**Carpet vacuum robot for hotels**

**Who needs it and why**
- Hotel groups and their cleaning contractors. Housekeepers spend much of each room's time vacuuming. A robot that cleans the carpet frees them for the rest.
- It works in furnished rooms and corridors, among guests.

**Volume and price**
- 2,000 a year.
- A middle-priced commercial machine. Cost matters, but so does a long working life.

**Size and handling**
- At most 360 mm wide, 580 mm long and 240 mm high, to pass under desks and raised beds.
- At most 9 kg, so that one person can lift it onto a cart.

**Cleaning**
- Sweeps at least 240 mm in one pass and leaves at most 35 mm unswept along a wall.
- Cleans a dead-end strip 450 mm wide, such as between bed and wall, over its full width but for those edges.
- Travels at 0.4 m/s or more on short-pile carpet.
- Holds at least 1.5 L of dirt, up to 0.5 kg. Nobody touches the dirt when emptying it.

**Power**
- Cleans for 1.5 hours at an average of 160 W.
- Back at work within two minutes of running flat, without tools.

**Floors and safety**
- Climbs ramps of 1 in 12, and door bars and carpet edges 8 mm high.
- Never drives down a stair, in whichever direction it moves.
- A bystander can cut the drives by hand while it runs.
- The battery's enclosure is flame-rated UL 94 V-0.

**Upkeep**
- A hotel technician changes worn sweeping parts and wheels with hand tools.

**The maker**
- A maker of plastic-bodied appliances, with hand assembly at benches.
- Moulds must stay simple to pay back at this volume. There is no paint line.

The designer's answer:

**What the dead-end strip asks of the drive**

At 322 mm wide and 520 mm long, the body sweeps a circle of about 600 mm when it turns on the spot, so it can't turn in a 450 mm strip. Two driven wheels and a castor would leave about 15 degrees of yaw there, and each 128 mm side step would take a shunt of at least 0.5 m (128 / sin 15°). I choose four omni wheels with their axles at 45 degrees. They drive forward, sideways or round, and the robot changes lanes with its heading fixed. The price is 64 small rollers.

With a full bag the robot weighs 8.6 kg, or 84 N. For carpet, brush and wheel bearings together I allow a drag of 0.3 of the weight, 25 N, and a 1 in 12 ramp adds 7 N. Four wheels at 45 degrees share this as 32.3 / 2.83 = 11.4 N at each rim. At 41 mm radius that is 0.47 N m, against 0.5 N m rated and 1 N m peak from a 25 mm planetary gear motor. For 0.4 m/s the wheel turns at 66 rpm, and the motor can give 90.

**Keeping four wheels on the carpet**

Four rigid wheels rock on an uneven floor, and an omni drive that loses one wheel veers off. So each motor sits in a pod on a hinged arm, 112 mm from hinge to wheel. The arm swings 4 degrees up and 3 down, about 14 mm at the wheel. The spring stands 58 mm from the hinge and is squeezed 3.7 mm at about 9 N/mm, or 34 N, which puts 18 N on the wheel. The module's own weight brings that near the 20 N needed. A full bag lowers the robot by only 0.5 mm (1.2 N over 2.4 N/mm), so the brush height holds. Friction in the bought hinge damps the arm.

At full bump the wheel carries about 40 N and the spring 71 N. The hinge takes the other 35 N or so, and 48 mm from it the arm's 2 mm steel bracket bends with about 1,700 N mm. At its cable window 40 mm of width is left, so the stress is near 65 MPa, under half of what mild steel takes before it yields.

The wheel doesn't hang on the gearbox. It runs on a turned acetal ring, 42 mm across, that spans both rows of rollers. An aluminium hub passes on the torque and, through a wire clip, keeps the wheel from sliding off. The rollers are TPU moulded over steel pins. The pins turn in a glass-filled nylon frame and take the thrust, so no rubber rubs.

**Sweeping close to the wall**

A belt drive at the brush's end would add about 10 mm to the unswept edge and break the 35 mm limit. A 28 mm brushless gear motor therefore sits inside the brush core, an aluminium tube of 34 mm outside and 30 mm bore. The bristles span 264 mm and end 29 mm from the robot's side. The brush is 56 mm across and just reaches the floor.

The acetal sole plate rides 5 mm up, and two glides stop the head at 2.5 mm. The sole's edges are bevelled 30 degrees. The front bevel reaches 13 mm up, and the lowest covers beside it clear the floor by 11.5 mm, so an 8 mm bar meets a slope and not a wall.

**Dirt first, fan last**

A rigid dust box is cheap to run, but emptying it raises dust. A disposable 1.7 L bag with a flap keeps the dirt shut in. The blower stands behind bag and filter, so the filter keeps grit off the impeller. A straight duct joins the head to the bin. Its smallest bore is 75.7 x 21.7 mm, about 1,640 mm², which at 20 m/s passes 33 L/s.

The whole centre of the top is a lid over the bag. A latch frees it with 4.5 mm of travel, and it opens 110 degrees and leans past centre. A rib under the lid presses 2.2 mm into the 6 mm foam on the bin's rim.

**Two minutes from flat to working**

Twenty 18650 cells, four in series and five in parallel, give 14.4 V, 17 Ah and 245 Wh. Recharging that in two minutes would take over 7 kW. So the pack lifts out of the tail and a charged one slides in. One grip unlocks the pack and lifts it. Case and cover are PC-ABS V0.

**Seeing walls and stairs**

The lidar scanner stands on the lid, where only the four thin posts of its guard cross its circle. The guard sets the height of 216 mm. Set into the nose, the scanner would see only ahead, as the body would hide the rest. A depth camera in the nose sees low things ahead, but not to the sides.

Four floor sensors tilted 35 degrees look about 40 mm outside the wheels. Sideways speed is capped at 0.35 m/s: 30 ms of delay and braking at 3 m/s² take 10.5 + 20.4 = 31 mm. The power switch stands in the open latch well, within a finger's reach, and cuts every drive without software. A magnet and reed switch stop the drives when the lid opens.

**Mouldings that stay simple**

At 2,000 a year, I choose injection moulding for the body, and colour in the plastic replaces paint. Walls are mostly 2.5 mm. Most tools are two plates. Slides are kept for side openings such as the camera window and the bin's ports. Where mould halves shut on each other along a step, the edge generally leans 3.5 degrees so that they meet and don't slide.

The PC-ABS chassis carries everything. Shell and skirts close it, and the skirts take the side knocks and can be changed alone. The arms' brackets are stamped, four to a robot. The lid's hinge plates are laser cut and bent, since one or two of each don't earn a die. Gaskets are die-cut foam.

The robot is lifted by the chassis' floor, with a hand under each side between the wheels. A straight hem would hang 3 mm below the floor there and put the load on a 2.2 mm edge. So the skirts' hem rises to 32 mm over a length of 92 mm, and the floor's edge is bevelled 2 mm. With a full bag each hand takes 42 N. The brush head in front and the pack behind put the balance point about 25 mm behind the body's middle, or 30 mm with four more cells. The hand holds are centred 30 mm behind it, so the robot hangs level.

**Wires away from dirty air**

Each wheel's harness leaves through a grommet near its hinge. The brush lead runs under the floor, first in two clips and then behind a screwed strip. The lid's two cables loop past its hinge to plugs on the tray, where the camera's ends too, so the top lifts off.

**Building and mending it**

Wheel modules are built at the bench and screwed under the chassis. Socket, power board and floor sensors follow, then bin, duct and blower as one unit, then main board and computer. The head goes on from below. Once the harnesses are laid from above, the tray covers the boards and holds the bin down. The top, head cover and skirts close the robot, and the pack slides in last.

For a new brush, six screws free the sole plate and the roll slips off its motor. For a wheel, one screw lets a stop slide aside, the module swings down, and a wire clip folds open by hand.

**Check against the brief**

- Size: met, 322 x 520 x 216 mm against 360 x 580 x 240, or 332 x 549 x 216 mm with the contact strip and the larger pack called for below. Mass: met, 8.1 kg of 9, or about 8.3 kg with the pack's four added cells, which leaves 0.7 kg for the strip and the longer tail, or 0.2 kg with a full bag.
- Lifting by one person: the hand holds carry the robot level. Whether 26 mm under the floor is room enough for large hands is to be tested.
- Swept width: met, 264 mm against 240. Unswept edge: met as drawn, 29 mm of 35 with the skirt against the wall. With the contact strip it is at most 34 mm while the strip touches the wall; how well the robot keeps touch is to be tested.
- 450 mm strip: met by sideways travel: 128 mm of it and the 264 mm brush leave 29 mm at each side.
- Speed: met forward, on motor ratings: 0.4 m/s takes 66 of 90 rpm. Sideways it is capped at 0.35 m/s, which misses the target. I ask the buyer whether that will do for changing lanes; if not, the floor sensors must look further out.
- Dirt: not shown. The closed bag is rated 1.7 L and has room in the bin to fill to about 1.6 L, against 1.5, if it reaches every corner. Its fill with 0.5 kg, and whether the flap keeps dirt off the hands, are to be tested.
- Run time: missed over a working life. 245 / 160 = 1.53 h on the rating of new cells, and ageing soon uses up that 2 percent. Each group of five needs a sixth cell before release: 294 Wh then gives 1.5 hours until 18 percent is lost, at the cost of a fifth row of cells and a tail 19 mm longer, as the wheel wells leave no room beside the pack. Groups of six no longer match rows of five, so the cells' order, their strips and the tail round them have to be worked out.
- Back at work in two minutes: to be tested. No tool is needed.
- Ramp: to be tested. The motor has 6 percent in hand, or 4 with the larger pack, and each 0.1 kg of contact strip and longer tail takes about 1 more. The drag is an allowance, without the sole's rub at the ramp's foot, where it lands before the front wheels; this has to be added.
- Door bars: the nose meets an 8 mm bar with a slope; the climb is to be tested. At the sides and rear the sole's bevel ends 7 mm up and must be raised.
- Stairs: to be tested, with 9 mm in hand sideways from the middle of the sensors' view. The near edge of their view is only about 20 mm outside the wheels at the rear and 26 mm at the front, short of the 31 mm needed, so all four must trip at half view or the speed must drop.
- Hand cut-off: the switch works on the running robot; whether a stranger finds it in its well is to be tested.
- V-0 enclosure: met by material for case and cover. The bought plug's rating is to be confirmed.
- Upkeep with hand tools: met for the brush. A wheel swings down close past the skirt, which is to be tested.
- Price: not costed, nor is the moulds' pay-back. The wheels are its main risk.
- Working life: not shown; wear of wheels, motors and brush is to be tested.

There is no contact bumper, so the need to work among guests is missed, and this must be made good before release. A contact strip round the body, at most 5 mm thick, must at a light touch stop all travel toward that side, with a force that is to be tested, and still let the robot run along a wall. How it passes the brush head and the pack, which lifts out of the tail, has to be worked out. The model doesn't have the strip or the larger pack yet: it still shows the twenty-cell pack and the shorter tail.

Weak spots still open: the exhaust slots total about 1,270 mm², less than the duct, so air flow and noise need measuring, and more slots if they fall short. The wheel bearings have a labyrinth but no seal against lint, and must get one if lint jams them on trial.

design.py (build123d, millimetres) builds the pieces and their assembly, and ends with product, the parts list, where each made piece names the folder of its shop programs. Its other words: bodies: what moves as one, the first standing still; joins: how the copies of a body hold; joints: a tree, each at 0 in the pose drawn; stops: copies that meet at the end of a range; rolls: how it runs on the floor; springs: their two ends; cables: drawn only; order: each copy with the way it comes from, and how far; show: about six seconds of the product at work; along: threaded on before the wire is fixed; yearly: how many are made in a year; spec: the ratings, loads, sizes and flows of such a product; drives: what moves each axis; tools: tool points with their payload. Part 1 of 4:

FILE: design.py
"""A commercial carpet vacuum robot on four sprung omni wheels. x is to its right, y forward, z up."""

import functools
import math

from build123d import *


# Mouldings and their screws
WALL = 2.5
SEAM = 1.0
BOSS_D, PILOT_D, CLEAR_D = 6.0, 2.4, 3.4  # for 2.9 thread-forming screws
SMALL_BOSS_D, SMALL_PILOT_D, SMALL_CLEAR_D = 4.8, 1.8, 2.5  # for 2.2 thread-forming screws
CUP_D, CUP_BORE = 11.0, 6.8
COARSE_D = 3.6  # ISO 273 coarse, where screws that lie far apart join two mouldings
CORNER_R, ROOT_R = 1.2, 0.6  # inside corners between walls, and the roots of ribs
SHUT_OFF = 3.5  # the lean of edges at which the halves of a mould shut on each other
GATE_POCKET = (8, 0.7)  # diameter and depth: room for the vestige of a neighbour's sprue
BOARD_T, VOLTS, PEAK_AMPS = 1.6, 14.4, {"blower": 15, "brush": 7.5, "pods": 6.6, "logic": 1.1}

# The roof: heights along the middle and along the shoulder, the share of the fall at each width, and the hump over the lid's hinge
ROOF_LINE = [(-270, 95), (-258, 116), (-249, 128), (-235, 139), (-217, 146), (-194, 150), (-170, 151), (-140, 151), (0, 151), (70, 150.5), (95, 149), (120, 145),
             (150, 138.5), (170, 134), (189, 129), (197, 125.5), (209, 118.5), (222, 107.5), (231, 96), (250, 66)]
SHOULDER_LINE = [(-270, 80), (-252, 106), (-243, 115), (-225, 122), (-200, 124.5), (-150, 123), (-50, 120), (70, 117), (150, 115.5), (190, 112), (209, 103), (222, 89), (231, 76), (250, 48)]
ROOF_FALL = [(-60, 0.005), (0, 0), (60, 0.005), (90, 0.02), (107, 0.06), (122, 0.22), (137, 0.51), (147, 0.75), (156, 1), (170, 1.45)]
HUMP_LINE = [(-270, 0), (-250, 0.5), (-235, 1.5), (-217, 3), (-194, 7.5), (-166, 14), (-150, 15), (-100, 10), (0, 0), (250, 0)]
HUMP_TOP_X, HUMP_FOOT_X, HUMP_FRONT = 105, 120, -153
ROOF_XS = [0, 30, 58, 80, 92, 99, 104, 108, 112, 116, 120, 125, 132, 141, 150, 158, 166]
ROOF_YS = [-266, -260, -254, -247, -239, -230, -220, -208, -195, -181, -166, -150, -130, -105, -75, -40, 0, 35, 65, 90, 112, 132, 150, 166, 180, 192, 202, 211, 219, 226, 233, 240, 247]

# The hull below the roof
SPLIT_Z, NOSE_Z, FLOOR_Z = 101, 63, 26
HALF, SIDE_LEAN = 156, 1.6
NOSE_Y, NOSE_LEAN, NOSE_R, NOSE_BOW = 238.5, 12, 15, 2.5
TAIL_Y, TAIL_R, TAIL_BOW, BOW_X = -257.5, 14, 6, 50
TAIL_LINE = [(8, -212), (26, -228), (40, -238), (54, -245.5), (77, -253.5), (SPLIT_Z, TAIL_Y), (118, -257.2), (135, -256.6)]
TUB_DRAFT = 1.5
STEP_Y, SHELF_END = 148, 233  # the chassis steps up over the head
SHELF_Z = NOSE_Z - WALL
RIM_STEP_Y = STEP_Y + 3  # where the rims of chassis and shell step down, behind the skirts
ARCH_Z = 96  # roof of the wheel wells and rear pockets
ARCH_TOP = ARCH_Z + WALL
FLOOR_TOP = FLOOR_Z + WALL
POCKET_X, POCKET_FOOT_X, POCKET_Y, POCKET_R, POCKET_BLEND = (63, 132), 145, -205.5, 9, 3
SPRUE_AT, BIN_SPRUE_AT = (4, -25), (0, -42)
VENT_X0, VENT_PITCH, VENT_COUNT, VENT_W, VENT_Y = 75, 6.5, 8, 4, (-230, -210)  # exhaust

# Skirts
SKIRT_OUT, SKIRT_GAP, SKIRT_IN_X, SKIRT_TUCK, SKIRT_BLEND = 2.6, 0.4, 150, 2, 10
SKIRT_TOP_Z, SKIRT_TOP_FALL = 116, (2.2, 1.1)  # its top edge falls outward and forward
HAND_HOLD = (-76, 16, 32)  # between these two y the skirts' hem rises to this height, so that the chassis' floor and not the hem lies on the fingers
SKIRT_HEM = [(270, 11.5), (192, 11.5, 6), (172, 23.3, 25), (HAND_HOLD[1] + 8, 23.3, 4), (HAND_HOLD[1], HAND_HOLD[2], 6), (HAND_HOLD[0], HAND_HOLD[2], 6), (HAND_HOLD[0] - 8, 23.3, 4), (-270, 23.3)]
SKIRT_NOSE = [(8, 257.4, 5.5), (26, 257.3, 5.5), (37, 256.5, 5.5), (47, 253.5, 7), (56, 247.5, 10), (64, 238.3, NOSE_R)]
SKIRT_BROW = [(150, 114), (205, 113, 22), (237, 66, 2), (280, 66)]  # where its top edge rounds down to the head
BROW_LAND_X = 154  # the lip that lies over the shell's shoulder there ends in a land
BAND_END_X, BAND_Z, SKIRT_RETURN_X, SKIRT_FOOT_X = 62, 98, 135, 152
SKIRT_SCREWS = [(144, 35, FLOOR_Z), (144, -95, FLOOR_Z), (145, 138, ARCH_Z), (145, -193, ARCH_Z)]

# Nose: camera bay, grille and screws; in front of the crown
BAY_Y, BAY_HALF, BAY_FLARE, BAY_Z, BAY_SLOPE = 197, 50, 33, 94, 34
CAMERA, CAMERA_Z, CAMERA_HOLES = (90, 25, 25), 110, 45
CAMERA_Y, CAMERA_BRACKET_T, CLINCH_D = BAY_Y - 0.5 - CAMERA[2], 1.5, 4.2  # the hole for a self-clinching M3 nut
GRILLE_COUNT, GRILLE_PITCH, GRILLE_W, GRILLE_Y = 15, 6, 2.6, (181, 193)
NOSE_SCREW, CAMERA_SCREW, CROWN_SCREW, TAB_SCREW = (88, 209, 103), (52, 187, 119), (0, 163, 122), (25, 229, 66)
TAIL_SCREWS, TAIL_SLOT = [(77, -240), (119, -238)], 5.6  # slots along y take up the scatter in the lengths of shell and chassis

# Lid, riser, deck and turret
LID_HALF, LID_REAR, LID_FRONT, LID_BOW, LID_R = 147, -143, 151, 5, (33, 26)
LID_WELL_HALF, LID_WELL_Y, LID_WELL_Z, LEDGE_Y = 64, 97, 126, 117.5
RECESS_Z = 146.5
DECK_HALF, DECK_REAR, DECK_FRONT, DECK_Z, DECK_T, DECK_DROP, DECK_BEND_Y = 107, -147, 73, 171.5, 3, 4, -95
NOTCH_HALF, NOTCH_Y = 62, 11
RISER_REAR = -141
RISER_FLOOR = RECESS_Z + WALL
SIDE_SCREW_Y, SIDE_SCREW_Z = (3, -102), 160.5
RISER_SCREWS = [(88, 55), (78, -108)]
LID_CABLE = (47, -112)
SCREEN, SCREEN_Y, LENS_T = (106, 68, 5), 51, 1
TURRET_Y, TOP_Z = -46, 216
GUARD_TOP_R, GUARD_R, GUARD_FOOT_R, GUARD_EAVE_Z, GUARD_POST_AT = 37, 42, 46, 197, 20
GUARD_EAR_R, GUARD_EAR_Z = 52, 161
LIDAR_D, LIDAR_Z, LIDAR_EAR_R = 72, 154.5, 41
HINGE_Y, HINGE_Z, HINGE_X, HINGE_T, LID_PIN_D = -167, 146, 109, 2, 5
SLOT_X, SLOT_REAR = 118, -175
LID_ARM_Z, LID_ARM_SCREW_X, LID_ARM_SCREW_Y = 130, 99, (-133, -97)
LID_FORK_Z, LID_FORK_SCREW = 130, (95, 6)
LID_WASHER_T, LID_WAVE_GAP = 1, 0.7
LID_ARM_X, LID_PIN_GRIP = HINGE_X + LID_WASHER_T, 2 * HINGE_T + LID_WASHER_T + LID_WAVE_GAP
LID_PIN_L, LID_PIN_HEAD, LID_PIN_GROOVE = LID_PIN_GRIP + 2.75, (8, 1.5), (4, 0.75)  # the groove takes a DIN 6799 clip
LID_OPEN = 110
LATCH_Y, LATCH_DEPTH, LATCH_TOP, LATCH_HALF, LATCH_STEM, LATCH_WING, LATCH_TRAVEL = 119, 12, 141.5, 61, 15, 6, 4.5
LATCH_SPRING_Z, LATCH_SPRING, LATCH_SEAT_Y = 117, (0.5, 7, 6, 28), 140  # wire, outside, coils, free length
LATCH_RAIL_Y, LATCH_RAIL_T, TRAY_RIB_Z = (43, 145), 3.6, 120  # guides 102 long, so that a push at the end of the bar can't jam it
LATCH_SPRING_L, LATCH_STOP_Y, KEEPER = LATCH_SEAT_Y - LATCH_Y - WALL, LATCH_RAIL_Y[0] - 2.75, (0, LATCH_SEAT_Y + 3.2, 122)
WELL_WINDOW_X, WELL_WINDOW_Z = (7, 48), (121, 134.5)  # the two windows in the latch well's front wall
MAGNET, MAGNET_AT, REED = (6, 3), (122, 52, 119), (14, 23, 6)  # the lid's magnet closes a reed switch on the tray
REED_AT = (MAGNET_AT[0], MAGNET_AT[1] + 8)  # the magnet's pole stands over one blade, so that its flux runs through the contact

# Battery
BATTERY_HALF, BATTERY_FRONT, BATTERY_SPLIT, BATTERY_GAP = 57.6, -164.6, -204, 0.6
BATTERY_SHOULDER_Z, TONGUE_HALF = 54.6, (43, 36)
BATTERY_KNEE = [(-256.7, 111), (-253, 122)]  # where its back rounds from the tail into the roof
BATTERY_BROW = [(-197.5, 151.6), (-181, 145)]  # the bevel from its crest down into the well: its edge, and the end of the two cheeks
BAY_LEDGE = (50, 158, 1)  # half width, height and depth of the step in the well's front wall
CASE_HALF, CASE_Z, FLANGE_Y = 52.9, (44, 128.5), BATTERY_SPLIT + WALL
RAIL_Y, RAIL_X, RAIL_TOPS = (FLANGE_Y + 0.2, FLANGE_Y + 3.3), CASE_HALF + 0.4, (89, 131)  # the bay's rails, in chassis and shell
GUIDE = [(RAIL_Y[1] + 0.2, 86), (RAIL_Y[1] + 0.2, 65), (RAIL_Y[1] + 11.2, 46)]  # the case's rib, which draws the pack onto the rails
CELL_D, CELL_L, CELL_PITCH, CELL_Y, CELL_Z, STRIP_T, SPACER_T = 18.4, 65, 19, -206, 60, 0.3, 8  # 18650 cells, upright
SPACER = (5 * CELL_PITCH + 1.4, 4 * CELL_PITCH + 1.4)
CASE_SCREWS = [(40, 141), (26, 39)]
GRIP_X, GRIP_BAR = (53.5, 57), [(-165.8, 147.5), (-165.8, 154.5), (-174, 151.5), (-176.5, 147.5)]  # 21 behind it and 19 under it take the fingers
GRIP_PIVOT, GRIP_PIN, GRIP_LIFT, GRIP_ARM_Y, GRIP_STOP_Z = (-197.2, 137), (3, 8), 7, (RAIL_Y[1] + 0.3, -190.5), 95  # lifting the grip swings two hooks out from under the shell's rails
GRIP_PIVOT_D, GRIP_PIN_BORE = 3.4, 2.3  # the grip turns freely on a coiled pin, ISO 8751, which is up to 3.35 across where it stands out of the case
GRIP_SPRING_Z, GRIP_SPRING, GRIP_SPRING_L = 112, (0.4, 4, 12, 24), 18  # wire, outside, coils, free length
PLUG_HALF, PLUG_Y, SOCKET_SCREW_X = 18, -178, 23
BLADES = (-12, -4, 0, 4, 12)  # minus; return, data and "present"; plus
BMS, BMS_AT = (74.6, 46), (0, -209, 48.5)
BMS_PADS = {"B+": (30, 1), "P+": (9, 1), "P-": (-9, 1), "B-": (-30, 1)}
BMS_SOCKETS = {"taps": (27, -19.8), "thermistor": (9.5, -19.8), "gauge": (-20, -19.8)}
PROBE_AT = (CELL_PITCH / 2, CELL_Y, CELL_Z + CELL_L / 2)  # the thermistor, between the innermost cells

BIN_HALF, BIN_Y, TRAY_Z = 100, (-80, 25), 110
TRAY_HALF, TRAY_Y = 149, (-150, 157)
TRAY_SCREWS, BIN_SCREW, RIM_Z, RIM_W = [(125, 100), (125, -135)], (62, 39), TRAY_Z - WALL, 9.5
SWITCH_AT, TRAY_CABLE = (42, 140.5, 121), (47, -143)  # the switch stands in the open latch well, where a finger reaches it on the running robot
HATCH, HATCH_AT = (28, 64), (127, -18)  # over the fuses
LID_CLIP, CLIP_HEIGHT = (65, -122), 3
LEAD_PLUG, LID_PLUG, CAMERA_PLUG = (10, 22, 7), (TRAY_CABLE[0], -115), (76, 126)  # in-line plugs on the tray, joined with the lid open
SEAL_W, SEAL_T, SEAL_BITE = 8, 6, 2.2
PORT_OUT, PORT_GASKET_T, PORT_GAP = 5, 3, 2
DUCT_IN, DUCT_Z, DUCT_WALL, DUCT_SCREW_X, DUCT_END = (76, 22), 45, 2, 49, 155
DUCT_Y = BIN_Y[1] + PORT_OUT + PORT_GAP
BLOWER_D, BLOWER_L, BLOWER_Z, BLOWER_EYE, BLOWER_SCREW_X = 72, 62, 68, 46, 42
BLOWER_Y = BIN_Y[0] - PORT_OUT - PORT_GAP
BIN_DRAFT, SLOT_DRAFT, GUARD_BARS = 0.7, 0.55, (-12, 0, 12)
FILTER, FILTER_Y, FILTER_RIM, FOAM_T = (130, 14, 76), -73.8, 5, 4  # the slots press the filter's bead and the bag's collar a third into the foam
FILTER_BEAD, FILTER_TAB = (1.2, 1.4), (30, 20)  # width and height of each
COLLAR_HALF, COLLAR_Y, BIN_FLOOR = 58, 16.8, FLOOR_TOP + WALL
FLAP_AT, FLAP_OPEN = (0, COLLAR_Y - 3.9, DUCT_Z + DUCT_IN[1] / 2 + 3), 80

# Cleaning head
HEAD_Y, HEAD_HALF, HEAD_R, HEAD_TAB_HALF, HEAD_FOOT_Z = 260, 149.4, 24, 55, SKIRT_HEM[0][1]
LIP_HALF, LIP_Y, LIP_Z, SCALLOPS, SCALLOP_PITCH = 139, (256.9, 259.7), (13, 20), 8, 33
BRUSH_Y, BRUSH_L, BRUSH_D, CORE_D, CORE_BORE, BRUSH_ROWS = 222, 279, 56, 34, 30, 4
BRUSH_Z, BACKING, COLLAR_LAND, COLLAR_CUP = BRUSH_D / 2, (3, 2.5), 4, 3.3  # the bristles reach the floor; width and height of the strips' backing
BRUSH_BEARING = (20, 32, 7)  # 6804
CORE_SEAT_D = {1: BRUSH_BEARING[1] - 0.02, -1: BRUSH_BEARING[1] + 0.04}  # pressed at the idle end; at the motor's end the roll slips off by hand
MOUNT_SEAT_D, MOUNT_LEAD_IN = BRUSH_BEARING[0] + 0.02, (0.4, 1.5)
CORE_VENT_D, CORE_VENT_Z = 4, -60  # suction draws clean air in at the mount, over the motor and out here
BRUSH_MOTOR, BRUSH_SHAFT, BRUSH_MOTOR_HOLES, BRUSH_LEAD_D = (28, 74), (6, 5.5, 16), 10, 4.5
MOUNT_SEAT, MOUNT_FLATS, MOUNT_SPIGOT_D = 8.5, 19.6, 22
SOLE_Z, SOLE_T, SOLE_HALF, SOLE_REAR, CHAMBER_R, CHAMBER_HALF, MOUTH_W = 5, 3, 156.5, 186, 32, 145.2, 42
SOLE_TOP, BEVEL, BEVEL_Z = SOLE_Z + SOLE_T, 30, SOLE_Z + 2  # every edge of the sole is bevelled to climb a carpet's edge or a sill
SLOPE = [(245.2, SOLE_TOP), (LIP_Y[0], 16)]  # the sole's top, from the mouth up to the lip
GLIDE_AT, GLIDE_D, GLIDE_Z = (127, 182), (22, 10), 2.5  # two glides set the least height of the head
THROAT_Y, THROAT_HALF, THROAT_Z, RAMP_Y = 157, (92, 44), 58.5, 192
SOLE_SCREWS, HEAD_SCREWS, INSERT = [(149.3, 203), (149.3, 238), (110, 185)], [(136, 202), (108, 202)], (4, 6)
SOLE_SLOT = 1  # the sole's holes are so much longer along x, as acetal shrinks more than the chamber

# Wheel modules. In a module's own frame z runs out along the axle from the wheel's middle, and y is up. But for the treads
WHEEL_R, WHEEL_X, WHEEL_Y = 41, 118, (105, -160)  # at 45 degrees the treads stand well in under the skirts
ROLLER_R, ROLLER_L, ROLLER_COUNT, ROW_Z, ROLLER_PIN = 8, 16, 8, 10, (2.5, 20)
PIN_PLAY, PIN_END_PLAY, ROLLER_GAP, PIN_GROOVE = 0.2, 0.1, 0.4, (0.35, 6.6)  # the steel pin turns in its seats and takes the thrust; the tread touches nothing
ROLLER_PITCH_R = WHEEL_R - ROLLER_R
RING_Z, RING_SEAT_Z = (-16, -13.3, 13.3), 5  # back, flange face and front: it spans both rows of rollers
RING_BORE, RING_D, RING_PLAY, RIM_R, SPOKE_SCREW_R, WHEEL_COVER_T = 36, 42, 0.3, 24, 28.5, 3
CAP_R, CAP_Z, CAP_SEAT_Z = 32.5, 18.5, 19.8
HUB_D, HUB_Z, TONGUE_T, TONGUE_Z, HUB_SCREW_Z = 24, 7.5, 4, 25, 11.5
HUB_BORE, HUB_DRILL, HUB_TAP, HUB_TAP_DRILL, CLIP_HOLE = (4, 7.5), (3.8, 8), (4, 12.4), (3.3, 13.5), (1.0, 3.5)  # diameter and depth
CLIP_WIRE, CLIP_R, CLIP_BEND, CLIP_LEG, CLIP_PRELOAD = 0.9, 14.5, 2, 4, 4
CLIP_Z, NIB_W, NIB_BITE = CAP_Z + WALL + CLIP_WIRE / 2 + 0.15, 4, 0.8
DISH_R = CLIP_R + CLIP_BEND + 1.6
MOTOR_D, MOTOR_Z, MOTOR_L, MOTOR_HOLES, MOTOR_SHAFT = 25, 3, 63, 17, (3.98, 3.5, 12)  # 25 mm gear motor face: two M3 17 apart, pilot 7, D-shaft 4 x 12
POD_NOSE, POD_BACK, POD_HALF, POD_BOTTOM, POD_BOX_Z, TOWER_Z, SEAT_Y = 6, -63, 19.4, -22.5, -25, -44, 23
POD_SCREWS = [(22, -8), (-22, -8), (0, 19.2)]
POD_VENT_Y, POD_VENT_W, POD_VENT_Z, POD_VENT_PITCH, POD_VENT_COUNT = (0, 13), 3.4, -39.5, 6, 4
POD_BOARD, POD_BOARD_Y, POD_SOCKETS = (32.6, 34.6), -19, {"harness": (-8, 9), "motor": (7, 9)}
GROMMET, GROMMET_Y, GROMMET_LIP = (14, 7), -12, 1.5  # the window that it sits in
BRACKET_T, BRACKET_HALF, BRACKET_Y, BRACKET_TOP, BRACKET_END = 2, 26.8, -25.5, 40, -108
PIVOT_Z, LEAF_W, LEAF_L, LEAF_T, LEAF_PIN_D, LEAF_HOLE = -112, 40, 22, 3, 4, (12, -95.5)
KNUCKLE_D = FLOOR_Z - WHEEL_R - BRACKET_Y - BRACKET_T
PIVOT_Y = FLOOR_Z - WHEEL_R - KNUCKLE_D / 2
SPRING_Z, SPRING = -54, (1.6, 12, 6.5, 35.7)  # wire, outside, coils, free length: 34 N, which carries 20 N at the wheel, on 2.4 N/mm there
SPRING_L = ARCH_Z - WHEEL_R - SEAT_Y
STUD_Y, STUD_D, HOLDER_X, HOLDER_Z, HOLDER_T, HOLDER_SLIDE, HOLDER_SCREW_X = 31, 5, (-3, 10), -73.5, 4, 7, -17
BUMP, DROOP = 4, 3
TOWER_TOP = round(PIVOT_Y + (ARCH_Z - WHEEL_R - PIVOT_Y - (TOWER_Z - PIVOT_Z) * math.sin(math.radians(BUMP))) / math.cos(math.radians(BUMP)), 2)  # meets the well's roof at full bump
WELL_REACH, WELL_WHEEL, WELL_POD, WELL_END = 43, (-24, 46), (-70, 28), (-85, 13)
MODULES = {"front right": (1, WHEEL_Y[0], 45), "front left": (-1, WHEEL_Y[0], 135), "rear left": (-1, WHEEL_Y[1], 225), "rear right": (1, WHEEL_Y[1], 315)}

MAIN_BOARD, MAIN_AT, MAIN_HOLES = (116, 52), (0, 118, 66), (52, 20)
POWER_BOARD, POWER_AT, POWER_HOLES = (44, 110), (126, -30, 56), (17, 50)
MAIN_SOCKETS = {"supply": (-7, -19.5), "signals": (7.2, -19), "front right": (38, -19), "front left": (-38, -19), "rear right": (20, -19), "rear left": (-20, -19), "screen": (30, -6), "lidar": (-32, -6),
                "rear right cliff": (44, 6), "rear left cliff": (-44, 6), "front right cliff": (38, 20), "front left cliff": (-38, 20), "computer": (0, 20)}
POWER_SOCKETS = {"battery": (0, -46), "gauge": (16, -38), "switch": (-3, 21.5), "blower": (14, -4), "brush": (14, 18.5), "main": (14, 35.5), "signals": (-2, 47)}
COMPUTER, COMPUTER_AT, COMPUTER_HOLES = (85, 56), (0, 187, 69), (29, 24.5)
CLIFF_AT, CLIFF_SCREW, CLIFF_TILT = [(120, 168, NOSE_Z), (100, -241, ARCH_TOP)], 11, 35  # they look outward, and see the floor 40 beyond the wheels
CLIFF_TURN, CLIFF_FIELD = (0, 20), 18  # the rear pair is turned aft, so that its whole field passes behind the chassis' corners
STRIP_HALF, STRIP_Y, STRIP_H, STRIP_SCREW_X, STRIP_SCREW_Y, STRIP_HOLE_Y = 13, (-135, 100), 10, 4, (-85, -5, 75), -115
BRUSH_PLUG, LEAD_TURN, LEAD_SLANT = (-112, BRUSH_Y - CHAMBER_R, BRUSH_Z), (-STRIP_SCREW_X, STRIP_Y[1] + 10), 50  # the brush's lead runs aslant under the floor to the centre strip


def tan(degrees):
    return math.tan(math.radians(degrees))


def polar(r, degrees):
    return r * math.cos(math.radians(degrees)), r * math.sin(math.radians(degrees))


def curve(table, u):
    """The value at u on a smooth line through the table's (u, value) rows."""
    k = max(0, min(sum(row[0] <= u for row in table) - 1, len(table) - 2))
    rate = lambda i: (table[i + 1][1] - table[i][1]) / (table[i + 1][0] - table[i][0])
    step = lambda i: table[i + 1][0] - table[i][0]
    slope = lambda i: rate(0) if i == 0 else rate(i - 1) if i == len(table) - 1 else (rate(i - 1) * step(i) + rate(i) * step(i - 1)) / (step(i - 1) + step(i))
    t, h = (u - table[k][0]) / step(k), step(k)
    return (1 + 2 * t) * (1 - t) ** 2 * table[k][1] + t * (1 - t) ** 2 * h * slope(k) + t * t * (3 - 2 * t) * table[k + 1][1] + t * t * (t - 1) * h * slope(k + 1)


def outline(corners, z=0.0, grow=0.0):
    """A closed wire at height z through corners (x, y) or (x, y, radius), moved outward by grow."""
    if sum(a[0] * b[1] - b[0] * a[1] for a, b in zip(corners, corners[1:] + corners[:1])) < 0:
        corners = corners[::-1]
    spots, turns = [Vector(c[0], c[1], z) for c in corners], []
    for k, spot in enumerate(spots):
        come, go = (spot - spots[k - 1]).normalized(), (spots[(k + 1) % len(spots)] - spot).normalized()
        left = math.copysign(1, come.cross(go).Z)
        half = math.acos(max(-1, min(1, come.dot(go)))) / 2
        out = Vector(come.Y + go.Y, -come.X - go.X, 0).normalized()
        tip = spot + out * (grow / math.cos(half))
        r = max(corners[k][2] + left * grow, 0.2) if len(corners[k]) > 2 and corners[k][2] else 0
        turns.append((tip - come * r * math.tan(half), tip - out * left * r * (1 / math.cos(half) - 1), tip + go * r * math.tan(half), r))
    edges = []
    for (start, middle, end, r), following in zip(turns, turns[1:] + turns[:1]):
        edges += [Edge.make_three_point_arc(start, middle, end)] if r else []
        edges += [Edge.make_line(end, following[0])] if (following[0] - end).length > 1e-4 else []
    return Wire(edges)


def rect(x0, x1, y0, y1, r=0):
    return [(x0, y0, r), (x1, y0, r), (x1, y1, r), (x0, y1, r)]


def centred(w, h, r=0, x=0, y=0):
    return rect(x - w / 2, x + w / 2, y - h / 2, y + h / 2, r)


def both(half):
    """The whole of a symmetric outline from its right half."""
    return half + [(-c[0], *c[1:]) for c in half[::-1] if c[0]]


def pairs(spots):
    """Each spot and its mirror image on the left."""
    return [(side * s[0], *s[1:]) for s in spots for side in (1, -1)]


def taper(corners, root, tip, draft=0.7, grow=0.0):
    """The outline drawn from height root to tip, narrowing by draft."""
    if not draft:
        return Solid.extrude(Face(outline(corners, root, grow)), (0, 0, tip - root))
    return Solid.make_loft([outline(corners, root, grow), outline(corners, tip, grow - abs(tip - root) * tan(draft))], True)


def prism(corners, z0, z1, grow=0.0):
    return taper(corners, z0, z1, 0, grow)


def block(x0, x1, y0, y1, z0, z1):
    return prism(rect(x0, x1, y0, y1), z0, z1)


def along_x(corners, root, tip, draft=0.0, grow=0.0):
    """An outline in y and z, drawn along x."""
    return Plane.YZ * taper(corners, root, tip, draft, grow)


def along_y(corners, root, tip, draft=0.0, grow=0.0):
    """An outline in x and z, drawn along y."""
    return Plane.XZ * taper(corners, -root, -tip, draft, grow)


def peg(root, tip, d, draft=0.7):
    """A round boss or core pin from root to tip, d across at its tip."""
    way = Vector(tip) - Vector(root)
    plane = Plane(root, z_dir=way)
    return Solid.make_cone(d / 2 + way.length * tan(draft), d / 2, way.length, plane) if draft else Solid.make_cylinder(d / 2, way.length, plane)


def boss(x, y, root, tip, d=BOSS_D, draft=0.7):
    return peg((x, y, root), (x, y, tip), d, draft)


def bore(x, y, z0, z1, d):
    return boss(x, y, z0, z1, d, 0)


def pilot(mouth, end, d=PILOT_D):
    """A cored hole for a thread-forming screw, d across at half its depth."""
    return peg(mouth, end, d - (Vector(end) - Vector(mouth)).length * tan(0.6), 0.6)


def turned(corners):
    """An outline in radius and height, turned about z."""
    return Solid.revolve(Plane.XZ * Face(outline(corners)), 360, Axis.Z)


def mirrored(shapes):
    """The shapes and their mirror images on the left."""
    return [s for shape in shapes for s in (shape, shape.mirror(Plane.YZ))]


def inside_corners(part):
    """The edges at which two faces of the part meet in a sharp inside corner."""
    first, corners = {}, ShapeList()
    for face in part.faces():
        for edge in face.edges():
            if edge not in first:
                first[edge] = face
            elif edge.length > 1e-3 and face.normal_at(edge @ 0.5).cross(first[edge].normal_at(edge @ 0.5)).dot(edge % 0.5) < -0.3:
                corners.append(edge)
    return corners


def facing(spot, way=(0, 0, 1)):
    """The place of a screw whose head bears at spot and looks that way."""
    return Plane(spot, z_dir=way).location


UP, DOWN, FORE, AFT = (0, 0, 1), (0, 0, -1), (0, 1, 0), (0, -1, 0)
MODULE_AT = {name: Location((side * WHEEL_X, y, WHEEL_R), (0, 0, angle)) * Plane.YZ.location for name, (side, y, angle) in MODULES.items()}


def world(place, spot):
    return tuple((place * Location(spot)).position)


# ---------------------------------------------------------------- The skin. Each body can be drawn `inset` under its outer face.

def roof_z(x, y, hump=True):
    middle = curve(ROOF_LINE, y)
    rise = max(0, min(1, (HUMP_FOOT_X - abs(x)) / (HUMP_FOOT_X - HUMP_TOP_X)))
    return middle - (middle - curve(SHOULDER_LINE, y)) * curve(ROOF_FALL, abs(x)) + hump * curve(HUMP_LINE, y) * rise * rise * (3 - 2 * rise)


@functools.cache
def roof(inset, hump=True):
    """All that lies under the roof."""
    xs, rows = [-x for x in ROOF_XS[:0:-1]] + ROOF_XS, []
    for y in ROOF_YS:
        steep = lambda x: math.hypot(1, (roof_z(x + 2, y, hump) - roof_z(x - 2, y, hump)) / 4, (roof_z(x, y + 2, hump) - roof_z(x, y - 2, hump)) / 4)
        top = [Vector(x, y, roof_z(x, y, hump) - inset * steep(x)) for x in xs]
        foot = [top[-1], Vector(xs[-1], y, 0), Vector(xs[0], y, 0), top[0]]
        rows.append(Wire([Edge.make_spline(top, parameters=xs), *(Edge.make_line(a, b) for a, b in zip(foot, foot[1:]))]))
    return Solid.make_loft(rows)


def plan(z, half, nose, tail, nose_r, inset):
    return outline(both([(BOW_X, tail, 300), (half, tail + TAIL_BOW, TAIL_R), (half, nose - NOSE_BOW, nose_r), (BOW_X, nose, 300)]), z, -inset)


def side_x(z):
    return HALF - (z - SPLIT_Z) * tan(SIDE_LEAN)


def nose_y(z):
    return NOSE_Y - (z - NOSE_Z) * tan(NOSE_LEAN)


def tail_y(z, inset):
    """The tail's line, with what its slope adds to the wall."""
    return curve(TAIL_LINE, z) + inset * (math.hypot(1, curve(TAIL_LINE, z + 0.5) - curve(TAIL_LINE, z - 0.5)) - 1)


@functools.cache
def upper_hull(inset, bottom):
    return Solid.make_loft([plan(z, side_x(z), nose_y(z), tail_y(SPLIT_Z, inset) + (z - SPLIT_Z) * tan(2), NOSE_R, inset) for z in (bottom, 175)], True)


@functools.cache
def lower_hull(inset, top):
    levels = [FLOOR_Z + inset + (top - FLOOR_Z - inset) * k / 5 for k in range(6)]
    return Solid.make_loft([plan(z, HALF + (z - SPLIT_Z) * tan(TUB_DRAFT), SHELF_END + (z - NOSE_Z) * tan(TUB_DRAFT), tail_y(z, inset), NOSE_R, inset) for z in levels])


def camera_bay(grow):
    floor = lambda y: BAY_Z - (y - BAY_Y) * tan(BAY_SLOPE)
    far, high = NOSE_Y + 14, 145
    with BuildPart() as bay:
        add(taper(both([(BAY_HALF, BAY_Y - 1), (BAY_HALF + (far - BAY_Y) * tan(BAY_FLARE), far)]), high, 40, 1.5, grow))
        add(along_x([(BAY_Y - 20, floor(BAY_Y - 20)), (far + 20, floor(far + 20)), (far + 20, high + 9), (BAY_Y - 20, high + 9)], -120, 120, 0, grow), mode=Mode.INTERSECT)
        fillet([e for e in bay.edges() if e.center().Z < high - 1 and e.center().Y < far - 5], 4 + grow)
    return bay.part


def battery_bay(grow, bottom):
    half = BATTERY_HALF + BATTERY_GAP
    return taper(rect(-half, half, -290, BATTERY_FRONT + BATTERY_GAP, 3), bottom, 180, -0.6, grow)


def bay_rails(root, top, full):
    """The two rails that the battery slides down, with pointed tops; they have their full width at the height `full`."""
    back, front = RAIL_Y
    rail = taper(rect(RAIL_X, BATTERY_HALF + 2, back, front), root, top, 0.55, (full - root) * tan(0.55))
    point = along_x([(back - 2, root), (front + 2, root), (front + 2, top - 9), (back + 1.4, top), (back - 2, top)], 0, 70)
    return mirrored([rail & point & along_y([(0, root), (70, root), (70, top), (BATTERY_HALF, top), (RAIL_X - 1, top - 9), (0, top - 9)], back - 3, front + 3)])


def bay_ledge():
    half, z, depth = BAY_LEDGE
    wall = BATTERY_FRONT + BATTERY_GAP + (z - SPLIT_Z + 6) * tan(0.6)
    return taper(rect(-half, half, wall - 8, wall + depth, 3), z, 180, -0.6)


def lid_outline():
    return both([(LID_HALF, LID_REAR, LID_R[1]), (LID_HALF, LID_FRONT - LID_BOW, LID_R[0]), (LID_WELL_HALF + 6, LID_FRONT, 60)])


def stepped_rim(y):
    return [(400, NOSE_Z), (y + (SPLIT_Z - NOSE_Z) * tan(SHUT_OFF), NOSE_Z, 2), (y, SPLIT_Z, 2), (-400, SPLIT_Z)]


def below_shell():
    """What lies under the shell's stepped rim."""
    return along_x([(-400, -60), (400, -60), *stepped_rim(RIM_STEP_Y + 0.5)], -300, 300)


@functools.cache
def shell_form(inset):
    return (upper_hull(inset, NOSE_Z - 3 - inset) & roof(inset)) - camera_bay(inset) - battery_bay(inset, SPLIT_Z - 6 - inset)


def camera_window(reach=3):
    return along_y(centred(CAMERA[0] + 1, CAMERA[1] + 1, (CAMERA[1] + 1) / 2, y=CAMERA_Z), BAY_Y - 5, BAY_Y + reach, -1)


def make_shell():
    fork_screws = pairs([(LID_FORK_SCREW[0], HINGE_Y + side * LID_FORK_SCREW[1]) for side in (1, -1)])
    hung = [(x, y, ARCH_TOP) for x, y in pairs(TAIL_SCREWS)] + [(x, y, LID_FORK_Z + HINGE_T) for x, y in fork_screws]
    cups = [*pairs([NOSE_SCREW, CAMERA_SCREW]), CROWN_SCREW]
    hinge_gap = both([(NOTCH_HALF + 5, HUMP_FRONT - 3), (NOTCH_HALF + 5, HUMP_FRONT), (HINGE_X, HUMP_FRONT), (HINGE_X, SLOT_REAR), (SLOT_X, SLOT_REAR, 1), (SLOT_X, LID_REAR + 9)])
    with BuildPart() as inside:
        add([boss(x, y, 170, z, draft=0.55) for x, y, z in hung] + [boss(x, y, 150, z, CUP_D) for x, y, z in cups])
        add([taper(rect(x - WALL / 2, x + WALL / 2, HINGE_Y - 11, HUMP_FRONT - 0.3, 1), 170, HINGE_Z + 5.6) for x in (HINGE_X - WALL / 2, WALL / 2 - HINGE_X)])  # cheeks of the hump
        add(taper(rect(-LID_WELL_HALF - 6, LID_WELL_HALF + 6, LID_FRONT + SEAM + 0.2, LID_FRONT + SEAM + 2.5), 145, WELL_WINDOW_Z[0]) -
            mirrored([taper(rect(*WELL_WINDOW_X, LID_FRONT - 2, LID_FRONT + 7), WELL_WINDOW_Z[0] - 1, WELL_WINDOW_Z[1], 1)]))  # front wall of the latch well
        # Ribs tie the bosses of each hinge to each other, run out towards the cheek, and bear on the bracket
        x, apart = LID_FORK_SCREW
        ribs = [rect(x + 2, HINGE_X - 2 * HINGE_T - 0.2, y - 1.1, y + 1.1) for y in (HINGE_Y - apart, HINGE_Y + apart)] + [rect(x - 1.1, x + 1.1, HINGE_Y - apart + 2, HINGE_Y + apart - 2)]
        add(mirrored([taper(rib, 170, LID_FORK_Z + HINGE_T, 0.55) for rib in ribs]))
        add(roof(WALL / 3), mode=Mode.INTERSECT)
    with BuildPart() as shell:
        add(shell_form(0))
        add([shell_form(WALL), below_shell()], mode=Mode.SUBTRACT)
        add(prism(lid_outline(), 105, 180, SEAM), mode=Mode.SUBTRACT)
        add(prism(hinge_gap, 125, 180), mode=Mode.SUBTRACT)
        fillet([e for e in inside_corners(shell.part) if e.length > 10], CORNER_R)
        add([inside.part, *bay_rails(SPLIT_Z, RAIL_TOPS[1], SPLIT_Z)])
        add(bay_ledge(), mode=Mode.SUBTRACT)
        add([boss(x, y, z + 9, z, CUP_D + 4) - camera_bay(WALL / 3) for x, y, z in pairs([TAB_SCREW])])
        add([boss(x, y, z + 14, z + WALL, CUP_D + 0.4) for x, y, z in pairs([TAB_SCREW])] + [boss(x, y, 150, z + WALL, CUP_BORE) for x, y, z in cups], mode=Mode.SUBTRACT)
        add([bore(x, y, z - 1, z + 4, COARSE_D) for x, y, z in pairs([NOSE_SCREW])] + [bore(x, y, z - 1, z + 4, CLEAR_D) for x, y, z in [*pairs([CAMERA_SCREW, TAB_SCREW]), CROWN_SCREW]], mode=Mode.SUBTRACT)
        add([pilot((x, y, z), (x, y, min(z + 24, roof_z(x, y) - 4))) for x, y, z in hung], mode=Mode.SUBTRACT)
        add([prism(rect(x - GRILLE_W / 2, x + GRILLE_W / 2, *GRILLE_Y), 123, 140) for x in ((k - (GRILLE_COUNT - 1) / 2) * GRILLE_PITCH for k in range(GRILLE_COUNT))], mode=Mode.SUBTRACT)
        add(camera_window(), mode=Mode.SUBTRACT)
    return shell.part


@functools.cache
def skirt_form(inset, blend=0):
    """The hull as the skirts wrap it, with the lobe that covers the end of the head; blend rounds the tail's shoulder."""
    top, behind = SKIRT_NOSE[-1][0], block(-200, 200, -300, POCKET_Y, 0, 200)
    lobe = Solid.make_loft([plan(z, side_x(z) - SKIRT_TUCK * (z < SKIRT_HEM[0][1]), y + NOSE_BOW * (z < top), tail_y(z, inset), r, inset) for z, y, r in SKIRT_NOSE])
    flank = Solid.make_loft([plan(z, side_x(z), nose_y(z) if z > top else SKIRT_NOSE[-1][1], tail_y(z, inset), NOSE_R, inset) for z in (top, 77, 90, 103, 118, 135)]) & roof(inset, False)
    if blend:
        tail = (flank & behind).solid()
        shoulder = [e for e in tail.edges() if SPLIT_Z < e.bounding_box().min.Z < 130 and e.bounding_box().max.Z < 134 and e.center().Y < POCKET_Y - 1]
        flank = tail.fillet(blend, shoulder) + (flank - behind)
    return lobe + flank


SKIRT_CREST = Plane((HALF, 0, SKIRT_TOP_Z), z_dir=(*map(tan, SKIRT_TOP_FALL), 1))


def over_brow():
    return along_x(SKIRT_BROW + [(280, 150), (150, 150)], HALF + 14, SKIRT_IN_X - 10, SHUT_OFF, 0.5)


@functools.cache
def skirt_moulding():
    """The right skirt before its tabs are drilled."""
    band_top = SKIRT_TOP_Z + (HALF - BAND_END_X) * tan(SKIRT_TOP_FALL[0]) - TAIL_Y * tan(SKIRT_TOP_FALL[1])
    with BuildPart() as reach:
        add(along_y([(BAND_END_X, BAND_Z + 1.5, 5), (SKIRT_RETURN_X, BAND_Z - 1, 11), (SKIRT_FOOT_X, 0), (180, 0), (180, band_top + 3), (BAND_END_X, band_top + 0.3, 5)], -280, POCKET_Y))
        add(block(SKIRT_IN_X, 180, POCKET_Y, 280, 0, 140))
        split(bisect_by=SKIRT_CREST, keep=Keep.BOTTOM)
        add([along_x(SKIRT_HEM + [(-270, -9), (270, -9)], 0, 190), over_brow(), block(0, BROW_LAND_X, SKIRT_BROW[0][0], 280, 85, 140)], mode=Mode.SUBTRACT)
    with BuildPart() as skirt:
        add(skirt_form(-SKIRT_OUT, SKIRT_BLEND))
        add(reach.part, mode=Mode.INTERSECT)
        add(skirt_form(-SKIRT_GAP), mode=Mode.SUBTRACT)
        add([along_x(rect(y - 8, y + 8, z - WALL, z + 0.1), side_x(z) + 1.5, x - 6, 0.5) for x, y, z in SKIRT_SCREWS])
    return skirt.part


@functools.cache
def make_right_skirt():
    with BuildPart() as skirt:
        add(skirt_moulding())
        add([bore(x, y, z - 4, z + 1, CLEAR_D) for x, y, z in SKIRT_SCREWS], mode=Mode.SUBTRACT)
    return skirt.part


def make_left_skirt():
    with BuildPart() as skirt:
        add(make_right_skirt())
        mirror(about=Plane.YZ, mode=Mode.REPLACE)
    return skirt.part


# ---------------------------------------------------------------- Chassis

def wheel_well(y, way, grow):
    """The right well round the wheel at y; way is 1 at the front and -1 at the rear."""
    k = math.sqrt(0.5)
    spot = lambda along, across: (WHEEL_X + k * (along - across), y + way * k * (along + across))
    inner, outer = spot(*WELL_WHEEL), spot(WELL_WHEEL[0], -WELL_WHEEL[1])
    square = inner[0] + WELL_REACH - 12 - abs(inner[1] - y)
    corners = [(*spot(*WELL_END), 3), (*spot(*WELL_POD), 3), (*spot(WELL_WHEEL[0], WELL_POD[1]), 4), (*inner, 3), (square, y + way * (WELL_REACH - 12), 4), (square, y + way * WELL_REACH, 3),
               (175, y + way * WELL_REACH, 3), (175, outer[1], 3), (*outer, 3), (*spot(WELL_WHEEL[0], -WELL_POD[1]), 4), (*spot(WELL_POD[0], -WELL_POD[1]), 3), (*spot(WELL_END[0], -WELL_END[1]), 3)]
    well = taper(corners, FLOOR_Z - 3, ARCH_Z + grow, 0.6, grow)
    return well.fillet(CORNER_R + grow, well.edges().group_by(Axis.Z)[-1])


def rear_pocket(grow):
    low, lean = FLOOR_Z - 6, (ARCH_Z - FLOOR_Z + 6) * tan(0.7)
    with BuildPart() as pocket:
        add(along_y([(POCKET_X[0] - lean, low), (POCKET_FOOT_X, low), (POCKET_X[1], ARCH_Z, POCKET_R), (POCKET_X[0], ARCH_Z, POCKET_R)], -280, -190, 0, grow))
        add(taper(rect(0, 200, -300, POCKET_Y), low, 120, 0.6, grow), mode=Mode.INTERSECT)
        fillet([e for e in pocket.faces().sort_by(Axis.Y)[-1].edges() if e.center().Z > FLOOR_Z], POCKET_BLEND + grow)
    return pocket.part


@functools.cache
def chassis_form(inset):
    step = taper(rect(-200, 200, STEP_Y - 1.2, 300), FLOOR_Z - 3, SHELF_Z + inset, 1, inset)
    return lower_hull(inset, SPLIT_Z + inset) - step - mirrored([wheel_well(WHEEL_Y[0], 1, inset), wheel_well(WHEEL_Y[1], -1, inset), rear_pocket(inset)])


def above_chassis():
    """What lies over the chassis' stepped rim."""
    return along_x([(-400, 200), (400, 200), *stepped_rim(RIM_STEP_Y)], -300, 300)


def chassis_notches():
    """Ways for the battery, the duct and the pods' harnesses, all open at the top."""
    half, low = BATTERY_HALF + BATTERY_GAP, BATTERY_SHOULDER_Z - 0.2
    battery = along_y(both([(TONGUE_HALF[1] + BATTERY_GAP, FLOOR_TOP), (TONGUE_HALF[0] + BATTERY_GAP, low), (half, low), (half + 0.8, 125)]), -270, BATTERY_SPLIT)
    duct = taper(rect(-DUCT_IN[0] / 2 - 6, DUCT_IN[0] / 2 + 6, STEP_Y - 5, DUCT_END, 1.5), DUCT_Z - DUCT_IN[1] / 2 - 3.2, NOSE_Z + 1, -SHUT_OFF)
    harness = [Location((side * WHEEL_X, y, 0), (0, 0, angle)) * taper(rect(WELL_END[0] - 5, WELL_END[0] + 1.5, -4, 4, 1), 42, ARCH_TOP + 1, -SHUT_OFF) for side, y, angle in MODULES.values()]
    return [battery, duct, *harness]


def four(at, holes):
    return [(at[0] + i * holes[0], at[1] + k * holes[1], at[2]) for i in (1, -1) for k in (1, -1)]


def cliff_places():
    return [Location((side * x, y, z), (0, 0, 90 - side * (90 + turn))) for (x, y, z), turn in zip(CLIFF_AT, CLIFF_TURN) for side in (1, -1)]


def cliff_screws():
    return [world(place, (side * CLIFF_SCREW, 0, 0)) for place in cliff_places() for side in (1, -1)]


def hinge_fence():
    """Ribs under the floor round a wheel hinge's upper leaf, in a module's frame: they take the wheel's push and knocks off the two screws."""
    floor, leaf = FLOOR_Z - WHEEL_R, rect(-LEAF_W / 2, LEAF_W / 2, PIVOT_Z - KNUCKLE_D / 2 + 0.1, PIVOT_Z + LEAF_L)
    back = rect(-LEAF_W / 2, LEAF_W / 2, PIVOT_Z - KNUCKLE_D, PIVOT_Z - KNUCKLE_D / 2 + 0.1)
    ribs = along_y(leaf, floor + 1, floor - WALL, 1, 2.2) + (along_y(leaf, floor + 1, PIVOT_Y - 0.5, 1, 2.2) & along_y(back, floor + 1, PIVOT_Y - 0.5, 1))
    return ribs - along_y(leaf, floor, PIVOT_Y - 1, -1, 0.1)

def make_chassis():
    in_modules = lambda x, z: [world(place, (x, 0, z))[:2] for place in MODULE_AT.values()]
    half = BATTERY_HALF + BATTERY_GAP
    # Screw bosses: x, y, root, tip, and the end of the pilot hole
    bosses = [(x, y, ARCH_TOP - 1, TRAY_Z - WALL, ARCH_TOP) for x, y in pairs(TRAY_SCREWS)]
    bosses += [(x, y, FLOOR_TOP - 1, FLOOR_TOP + 7, FLOOR_TOP - 1) for x, y in pairs([(SOCKET_SCREW_X, PLUG_Y + 6)])]
    bosses += [(x, y, z + 1, z + 8.5, z - 1) for x, y, z in pairs(SKIRT_SCREWS)]
    bosses += [(STRIP_SCREW_X, y, FLOOR_Z + 1, FLOOR_Z - STRIP_H + 2, FLOOR_TOP + 1) for y in STRIP_SCREW_Y]
    bosses += [(x, y, NOSE_Z - 1, z, SHELF_Z - 1) for x, y, z in pairs([TAB_SCREW])]
    posts = [(x, y, FLOOR_Z, z) for x, y, z in four(MAIN_AT, MAIN_HOLES) + four(POWER_AT, POWER_HOLES)] + [(x, y, SHELF_Z, z) for x, y, z in pairs([NOSE_SCREW])]
    small = [(x, y, NOSE_Z - 1, z, NOSE_Z - 1) for x, y, z in four(COMPUTER_AT, COMPUTER_HOLES)] + [(x, y, z - 1, z + 3, z - 3) for x, y, z in cliff_screws()]
    with BuildPart() as chassis:
        add(chassis_form(0))
        add([chassis_form(WALL), above_chassis()], mode=Mode.SUBTRACT)
        # The battery's bay, and the ribs that it stands on
        add(taper(both([(half + 3.6, POCKET_Y - 6, 2), (half + 3.6, BATTERY_FRONT + BATTERY_GAP + 3.6, 6)]), FLOOR_TOP - 1, SPLIT_Z, 0.55) - battery_bay(0, FLOOR_TOP - 2))
        fillet(inside_corners(chassis.part), CORNER_R)
        add(mirrored([taper(rect(TONGUE_HALF[0] + 3, TONGUE_HALF[0] + 5.4, FLANGE_Y + 1, BATTERY_FRONT + 2), FLOOR_TOP - 1, CASE_Z[0])]))
        add(taper(rect(-9, 9, BATTERY_FRONT - 2, BATTERY_FRONT + 7), SPLIT_Z + 1, FLOOR_TOP + 3), mode=Mode.SUBTRACT)  # the supply lead's way
        add(chassis_notches(), mode=Mode.SUBTRACT)
        # Floor ribs; the bin stands between their ends
        add(mirrored([taper(rect(BIN_HALF - 0.7, HALF - 3.5, y - 1, y + 1), FLOOR_TOP - 1, FLOOR_TOP + 4) for y in (-60, -30, 0)]))
        add(mirrored([taper(rect(77, 79, wall - out * 0.7, wall + out * 10), FLOOR_TOP - 1, FLOOR_TOP + 4) for wall, out in zip(BIN_Y, (-1, 1))]))
        add(mirrored([taper(rect(x - 1, x + 1, STEP_Y + 1, 214), NOSE_Z - 1, NOSE_Z + 5) for x in (74, 99)]))
        add([boss(x, y, root, tip) for x, y, root, tip, end in bosses] + [boss(x, y, root + 1, tip, BOSS_D + 1) for x, y, root, tip in posts] + [boss(x, y, root, tip, SMALL_BOSS_D) for x, y, root, tip, end in small])
        fillet([e for e in inside_corners(chassis.part) if e.length > 5], ROOT_R)
        add(bay_rails(FLOOR_TOP - 1, RAIL_TOPS[0], BATTERY_SHOULDER_Z))
        add(boss(*SPRUE_AT, FLOOR_Z + 1, FLOOR_Z - STRIP_H + 2, 4.4))  # the sprue's stub, under the centre strip
        add([boss(x, y, ARCH_Z + 1, ARCH_Z - 4, SPRING[1] - 2 * SPRING[0] - 0.6) for x, y in in_modules(0, SPRING_Z)])  # spigots of the springs
        add([place * hinge_fence() for place in MODULE_AT.values()])
        holes = [bore(x, y, tip, end, PILOT_D) for x, y, root, tip, end in bosses] + [bore(x, y, tip, end, SMALL_PILOT_D) for x, y, root, tip, end in small]
        holes += [pilot((x, y, tip), (x, y, tip - 10)) for x, y, root, tip in posts] + [boss(x, y, root - 1, tip - 12, 3.6) for x, y, root, tip in posts]
        holes += [boss(x, y, ARCH_TOP + 1, ARCH_Z - 2, 4.5) for x, y in in_modules(0, SPRING_Z)]
        holes += [prism(centred(COARSE_D, TAIL_SLOT, COARSE_D / 2, x, y), ARCH_Z - 1, ARCH_TOP + 1) for x, y in pairs(TAIL_SCREWS)] + [bore(x, y, SHELF_Z - 1, NOSE_Z + 1, CLEAR_D) for x, y in pairs(HEAD_SCREWS)]
        holes += [bore(x, y, FLOOR_Z - 1, FLOOR_TOP + 1, CLEAR_D) for side in (1, -1) for x, y in in_modules(side * LEAF_HOLE[0], LEAF_HOLE[1])]
        slots = (rect(HOLDER_X[0] - 0.2, HOLDER_X[1] + 0.2 + HOLDER_SLIDE, HOLDER_Z - HOLDER_T / 2 - 0.2, HOLDER_Z + HOLDER_T / 2 + 0.2), centred(CLEAR_D + HOLDER_SLIDE, CLEAR_D, 1.6, HOLDER_SCREW_X + HOLDER_SLIDE / 2, HOLDER_Z))
        holes += [place * along_y(slot, ARCH_Z - WHEEL_R - 1, ARCH_TOP - WHEEL_R + 1) for place in MODULE_AT.values() for slot in slots]
        holes += [place * prism(rect(-6, 7.5, -4, 4, 2), -4, 1) for place in cliff_places()] + [prism(centred(10, 28, 4, -STRIP_SCREW_X, STRIP_HOLE_Y), FLOOR_Z - 1, FLOOR_TOP + 1)]
        holes += mirrored([prism(rect(x - VENT_W / 2, x + VENT_W / 2, *VENT_Y, 1), ARCH_Z - 1, ARCH_TOP + 1) for x in (VENT_X0 + k * VENT_PITCH for k in range(VENT_COUNT))])
        edge = HALF - (SPLIT_Z - FLOOR_Z) * tan(TUB_DRAFT)
        holes += mirrored([along_y([(edge - 3, FLOOR_Z - 1), (edge + 3, FLOOR_Z - 1), (edge + 3, FLOOR_Z + 5)], *HAND_HOLD[:2])])  # the floor's edge is bevelled at the hand holds
        add([*holes, gate_pocket(*BIN_SPRUE_AT, FLOOR_TOP)], mode=Mode.SUBTRACT)
    return chassis.part


def countersunk_hole(depth):
    """For an M3 screw to ISO 10642, down from z = 0."""
    return turned([(0, 0.5), (3.4, 0.5), (3.4, 0), (CLEAR_D / 2, -1.7), (CLEAR_D / 2, -depth), (0, -depth)])


def countersunk_slot(depth, longer):
    """For the same screw, drawn out along x."""
    slot = lambda d: centred(d + longer, d, d / 2)
    return prism(slot(6.8), 0, 0.5) + taper(slot(6.8), 0, -1.7, 45) + prism(slot(CLEAR_D), -1.7, -depth)


def gate_pocket(x, y, z):
    """A shallow pocket in a face that looks up."""
    return boss(x, y, z + 1, z - GATE_POCKET[1], GATE_POCKET[0], 20)


def strip_form(inset):
    return taper(rect(-STRIP_HALF, STRIP_HALF, *STRIP_Y, 5), FLOOR_Z + inset, FLOOR_Z - STRIP_H + inset, 6, -inset)


def strip_notch():
    return taper(centred(BRUSH_LEAD_D + 3, 40, 0, -STRIP_SCREW_X, STRIP_Y[1] + 15), FLOOR_Z + 2, FLOOR_Z - 6.5, SHUT_OFF)


def make_centre_strip():  # covers the brush motor's lead
    with BuildPart() as strip:
        add(strip_form(0))
        fillet(strip.edges().group_by(Axis.Z)[0], 2)
        add(strip_form(2), mode=Mode.SUBTRACT)
        fillet(inside_corners(strip.part), ROOT_R)
        add([strip_notch(), gate_pocket(*SPRUE_AT, FLOOR_Z - STRIP_H + 2)], mode=Mode.SUBTRACT)
        add([bore(STRIP_SCREW_X, y, FLOOR_Z - STRIP_H - 1, FLOOR_Z, CLEAR_D) for y in STRIP_SCREW_Y], mode=Mode.SUBTRACT)
    return strip.part


# ---------------------------------------------------------------- Lid

def recess_outline():
    return both([(DECK_HALF, LID_REAR - 20), (DECK_HALF, DECK_FRONT, 1), (NOTCH_HALF, DECK_FRONT, 0), (NOTCH_HALF, SCREEN_Y + SCREEN[1] / 2 + 3.5, 2)])


@functools.cache
def lid_form(inset):
    recess = taper(recess_outline(), RECESS_Z - inset, 160, -2, inset + 1.2)
    well = taper(rect(-LID_WELL_HALF, LID_WELL_HALF, LID_WELL_Y, 200, 3), LID_WELL_Z - inset, 160, -1, inset)
    return roof(inset, False) - recess - well


def lid_cuts():
    return [taper(rect(-LID_WELL_HALF, LID_WELL_HALF, LEDGE_Y, 210), LID_WELL_Z + 1, LID_WELL_Z - 6, -1, tan(1)), block(-HINGE_X - 1, HINGE_X + 1, LID_REAR - 5, RISER_REAR, 130, 160)]


def seal_outline():
    return rect(-BIN_HALF, BIN_HALF, *BIN_Y, 10)


def make_lid():
    rib_end, under = RIM_Z + SEAL_T - SEAL_BITE, RECESS_Z - WALL
    arm_screws = pairs([(LID_ARM_SCREW_X, y) for y in LID_ARM_SCREW_Y])
    with BuildPart() as lid:
        add(lid_form(0))
        add(prism(lid_outline(), 100, 170), mode=Mode.INTERSECT)
        add([lid_form(WALL), *lid_cuts()], mode=Mode.SUBTRACT)
        add(taper(seal_outline(), rib_end, under + 1, -0.55, 2.4) - taper(seal_outline(), rib_end - 1, under + 2, 0.55, 0.6))  # the rib that seals on the bin
        add([boss(x, y, under + 1, LID_ARM_Z + HINGE_T) for x, y in arm_screws])
        # Ribs carry each arm's load forward to the seal's rib and inward to the panel
        foot = LID_ARM_Z + HINGE_T
        add(mirrored([taper(rect(LID_ARM_SCREW_X - 1.1, LID_ARM_SCREW_X + 1.1, LID_ARM_SCREW_Y[0], BIN_Y[0] + 2.7), under + 1, foot + 0.1)]))
        for y in LID_ARM_SCREW_Y:
            gusset = along_y([(LID_ARM_SCREW_X - 18, under + 1), (LID_ARM_SCREW_X - 5, foot), (LID_ARM_SCREW_X + 5, foot), (LID_ARM_SCREW_X + 7.5, under + 1)], y - 2, y + 2)
            add(mirrored([gusset & taper(rect(0, LID_HALF, y - 1.1, y + 1.1), under + 1, foot)]))
        x, y, z = MAGNET_AT
        add(boss(x, y, 160, z, MAGNET[0] + 3) & roof(WALL / 3, False))
        fillet([e for e in inside_corners(lid.part) if e.length > 5], ROOT_R)
        add([bore(x, y, z, z + MAGNET[1], MAGNET[0] + 0.1), boss(x, y, z, roof_z(x, y, False) - 4, MAGNET[0] - 2)], mode=Mode.SUBTRACT)
        add([pilot((x, y, LID_ARM_Z + HINGE_T), (x, y, under + 0.8)) for x, y in arm_screws] + [bore(x, y, under - 1, RECESS_Z + 1, CLEAR_D) for x, y in pairs(RISER_SCREWS)], mode=Mode.SUBTRACT)
        add([gate_pocket(0, TURRET_Y, RECESS_Z), *[prism(centred(10, 26, 4.9, x, y), under - 1, RECESS_Z + 1) for x, y in pairs([LID_CABLE])]], mode=Mode.SUBTRACT)
    return lid.part


def under_deck(depth):
    """All that lies more than depth under the deck's top, which falls toward the rear."""
    slope = DECK_DROP / (DECK_BEND_Y - 20 - DECK_REAR)
    return along_x([(-170, 120), (120, 120), (120, DECK_Z), (DECK_BEND_Y - 20, DECK_Z, 300), (-170, DECK_Z - slope * (DECK_BEND_Y - 20 + 170))], -130, 130, 0, -depth)


def riser_form(inset):
    return taper(rect(-DECK_HALF, DECK_HALF, RISER_REAR, 140, 0 if inset else 2.6), 175 + inset, RECESS_Z + inset, 0.7, -inset)


def side_screws():
    return pairs([(DECK_HALF - 1.2, y, SIDE_SCREW_Z) for y in SIDE_SCREW_Y])


def lidar_screws():
    return [(polar(LIDAR_EAR_R, a)[0], TURRET_Y + polar(LIDAR_EAR_R, a)[1]) for a in range(45, 360, 90)]


def guard_screws():
    return [(polar(GUARD_EAR_R, a)[0], TURRET_Y + polar(GUARD_EAR_R, a)[1]) for a in range(45, 360, 90)]


def riser_plan():
    return both([(130, -170), (130, DECK_FRONT), (NOTCH_HALF, DECK_FRONT), (NOTCH_HALF, SCREEN_Y + SCREEN[1] / 2 + 3.5, 2)])
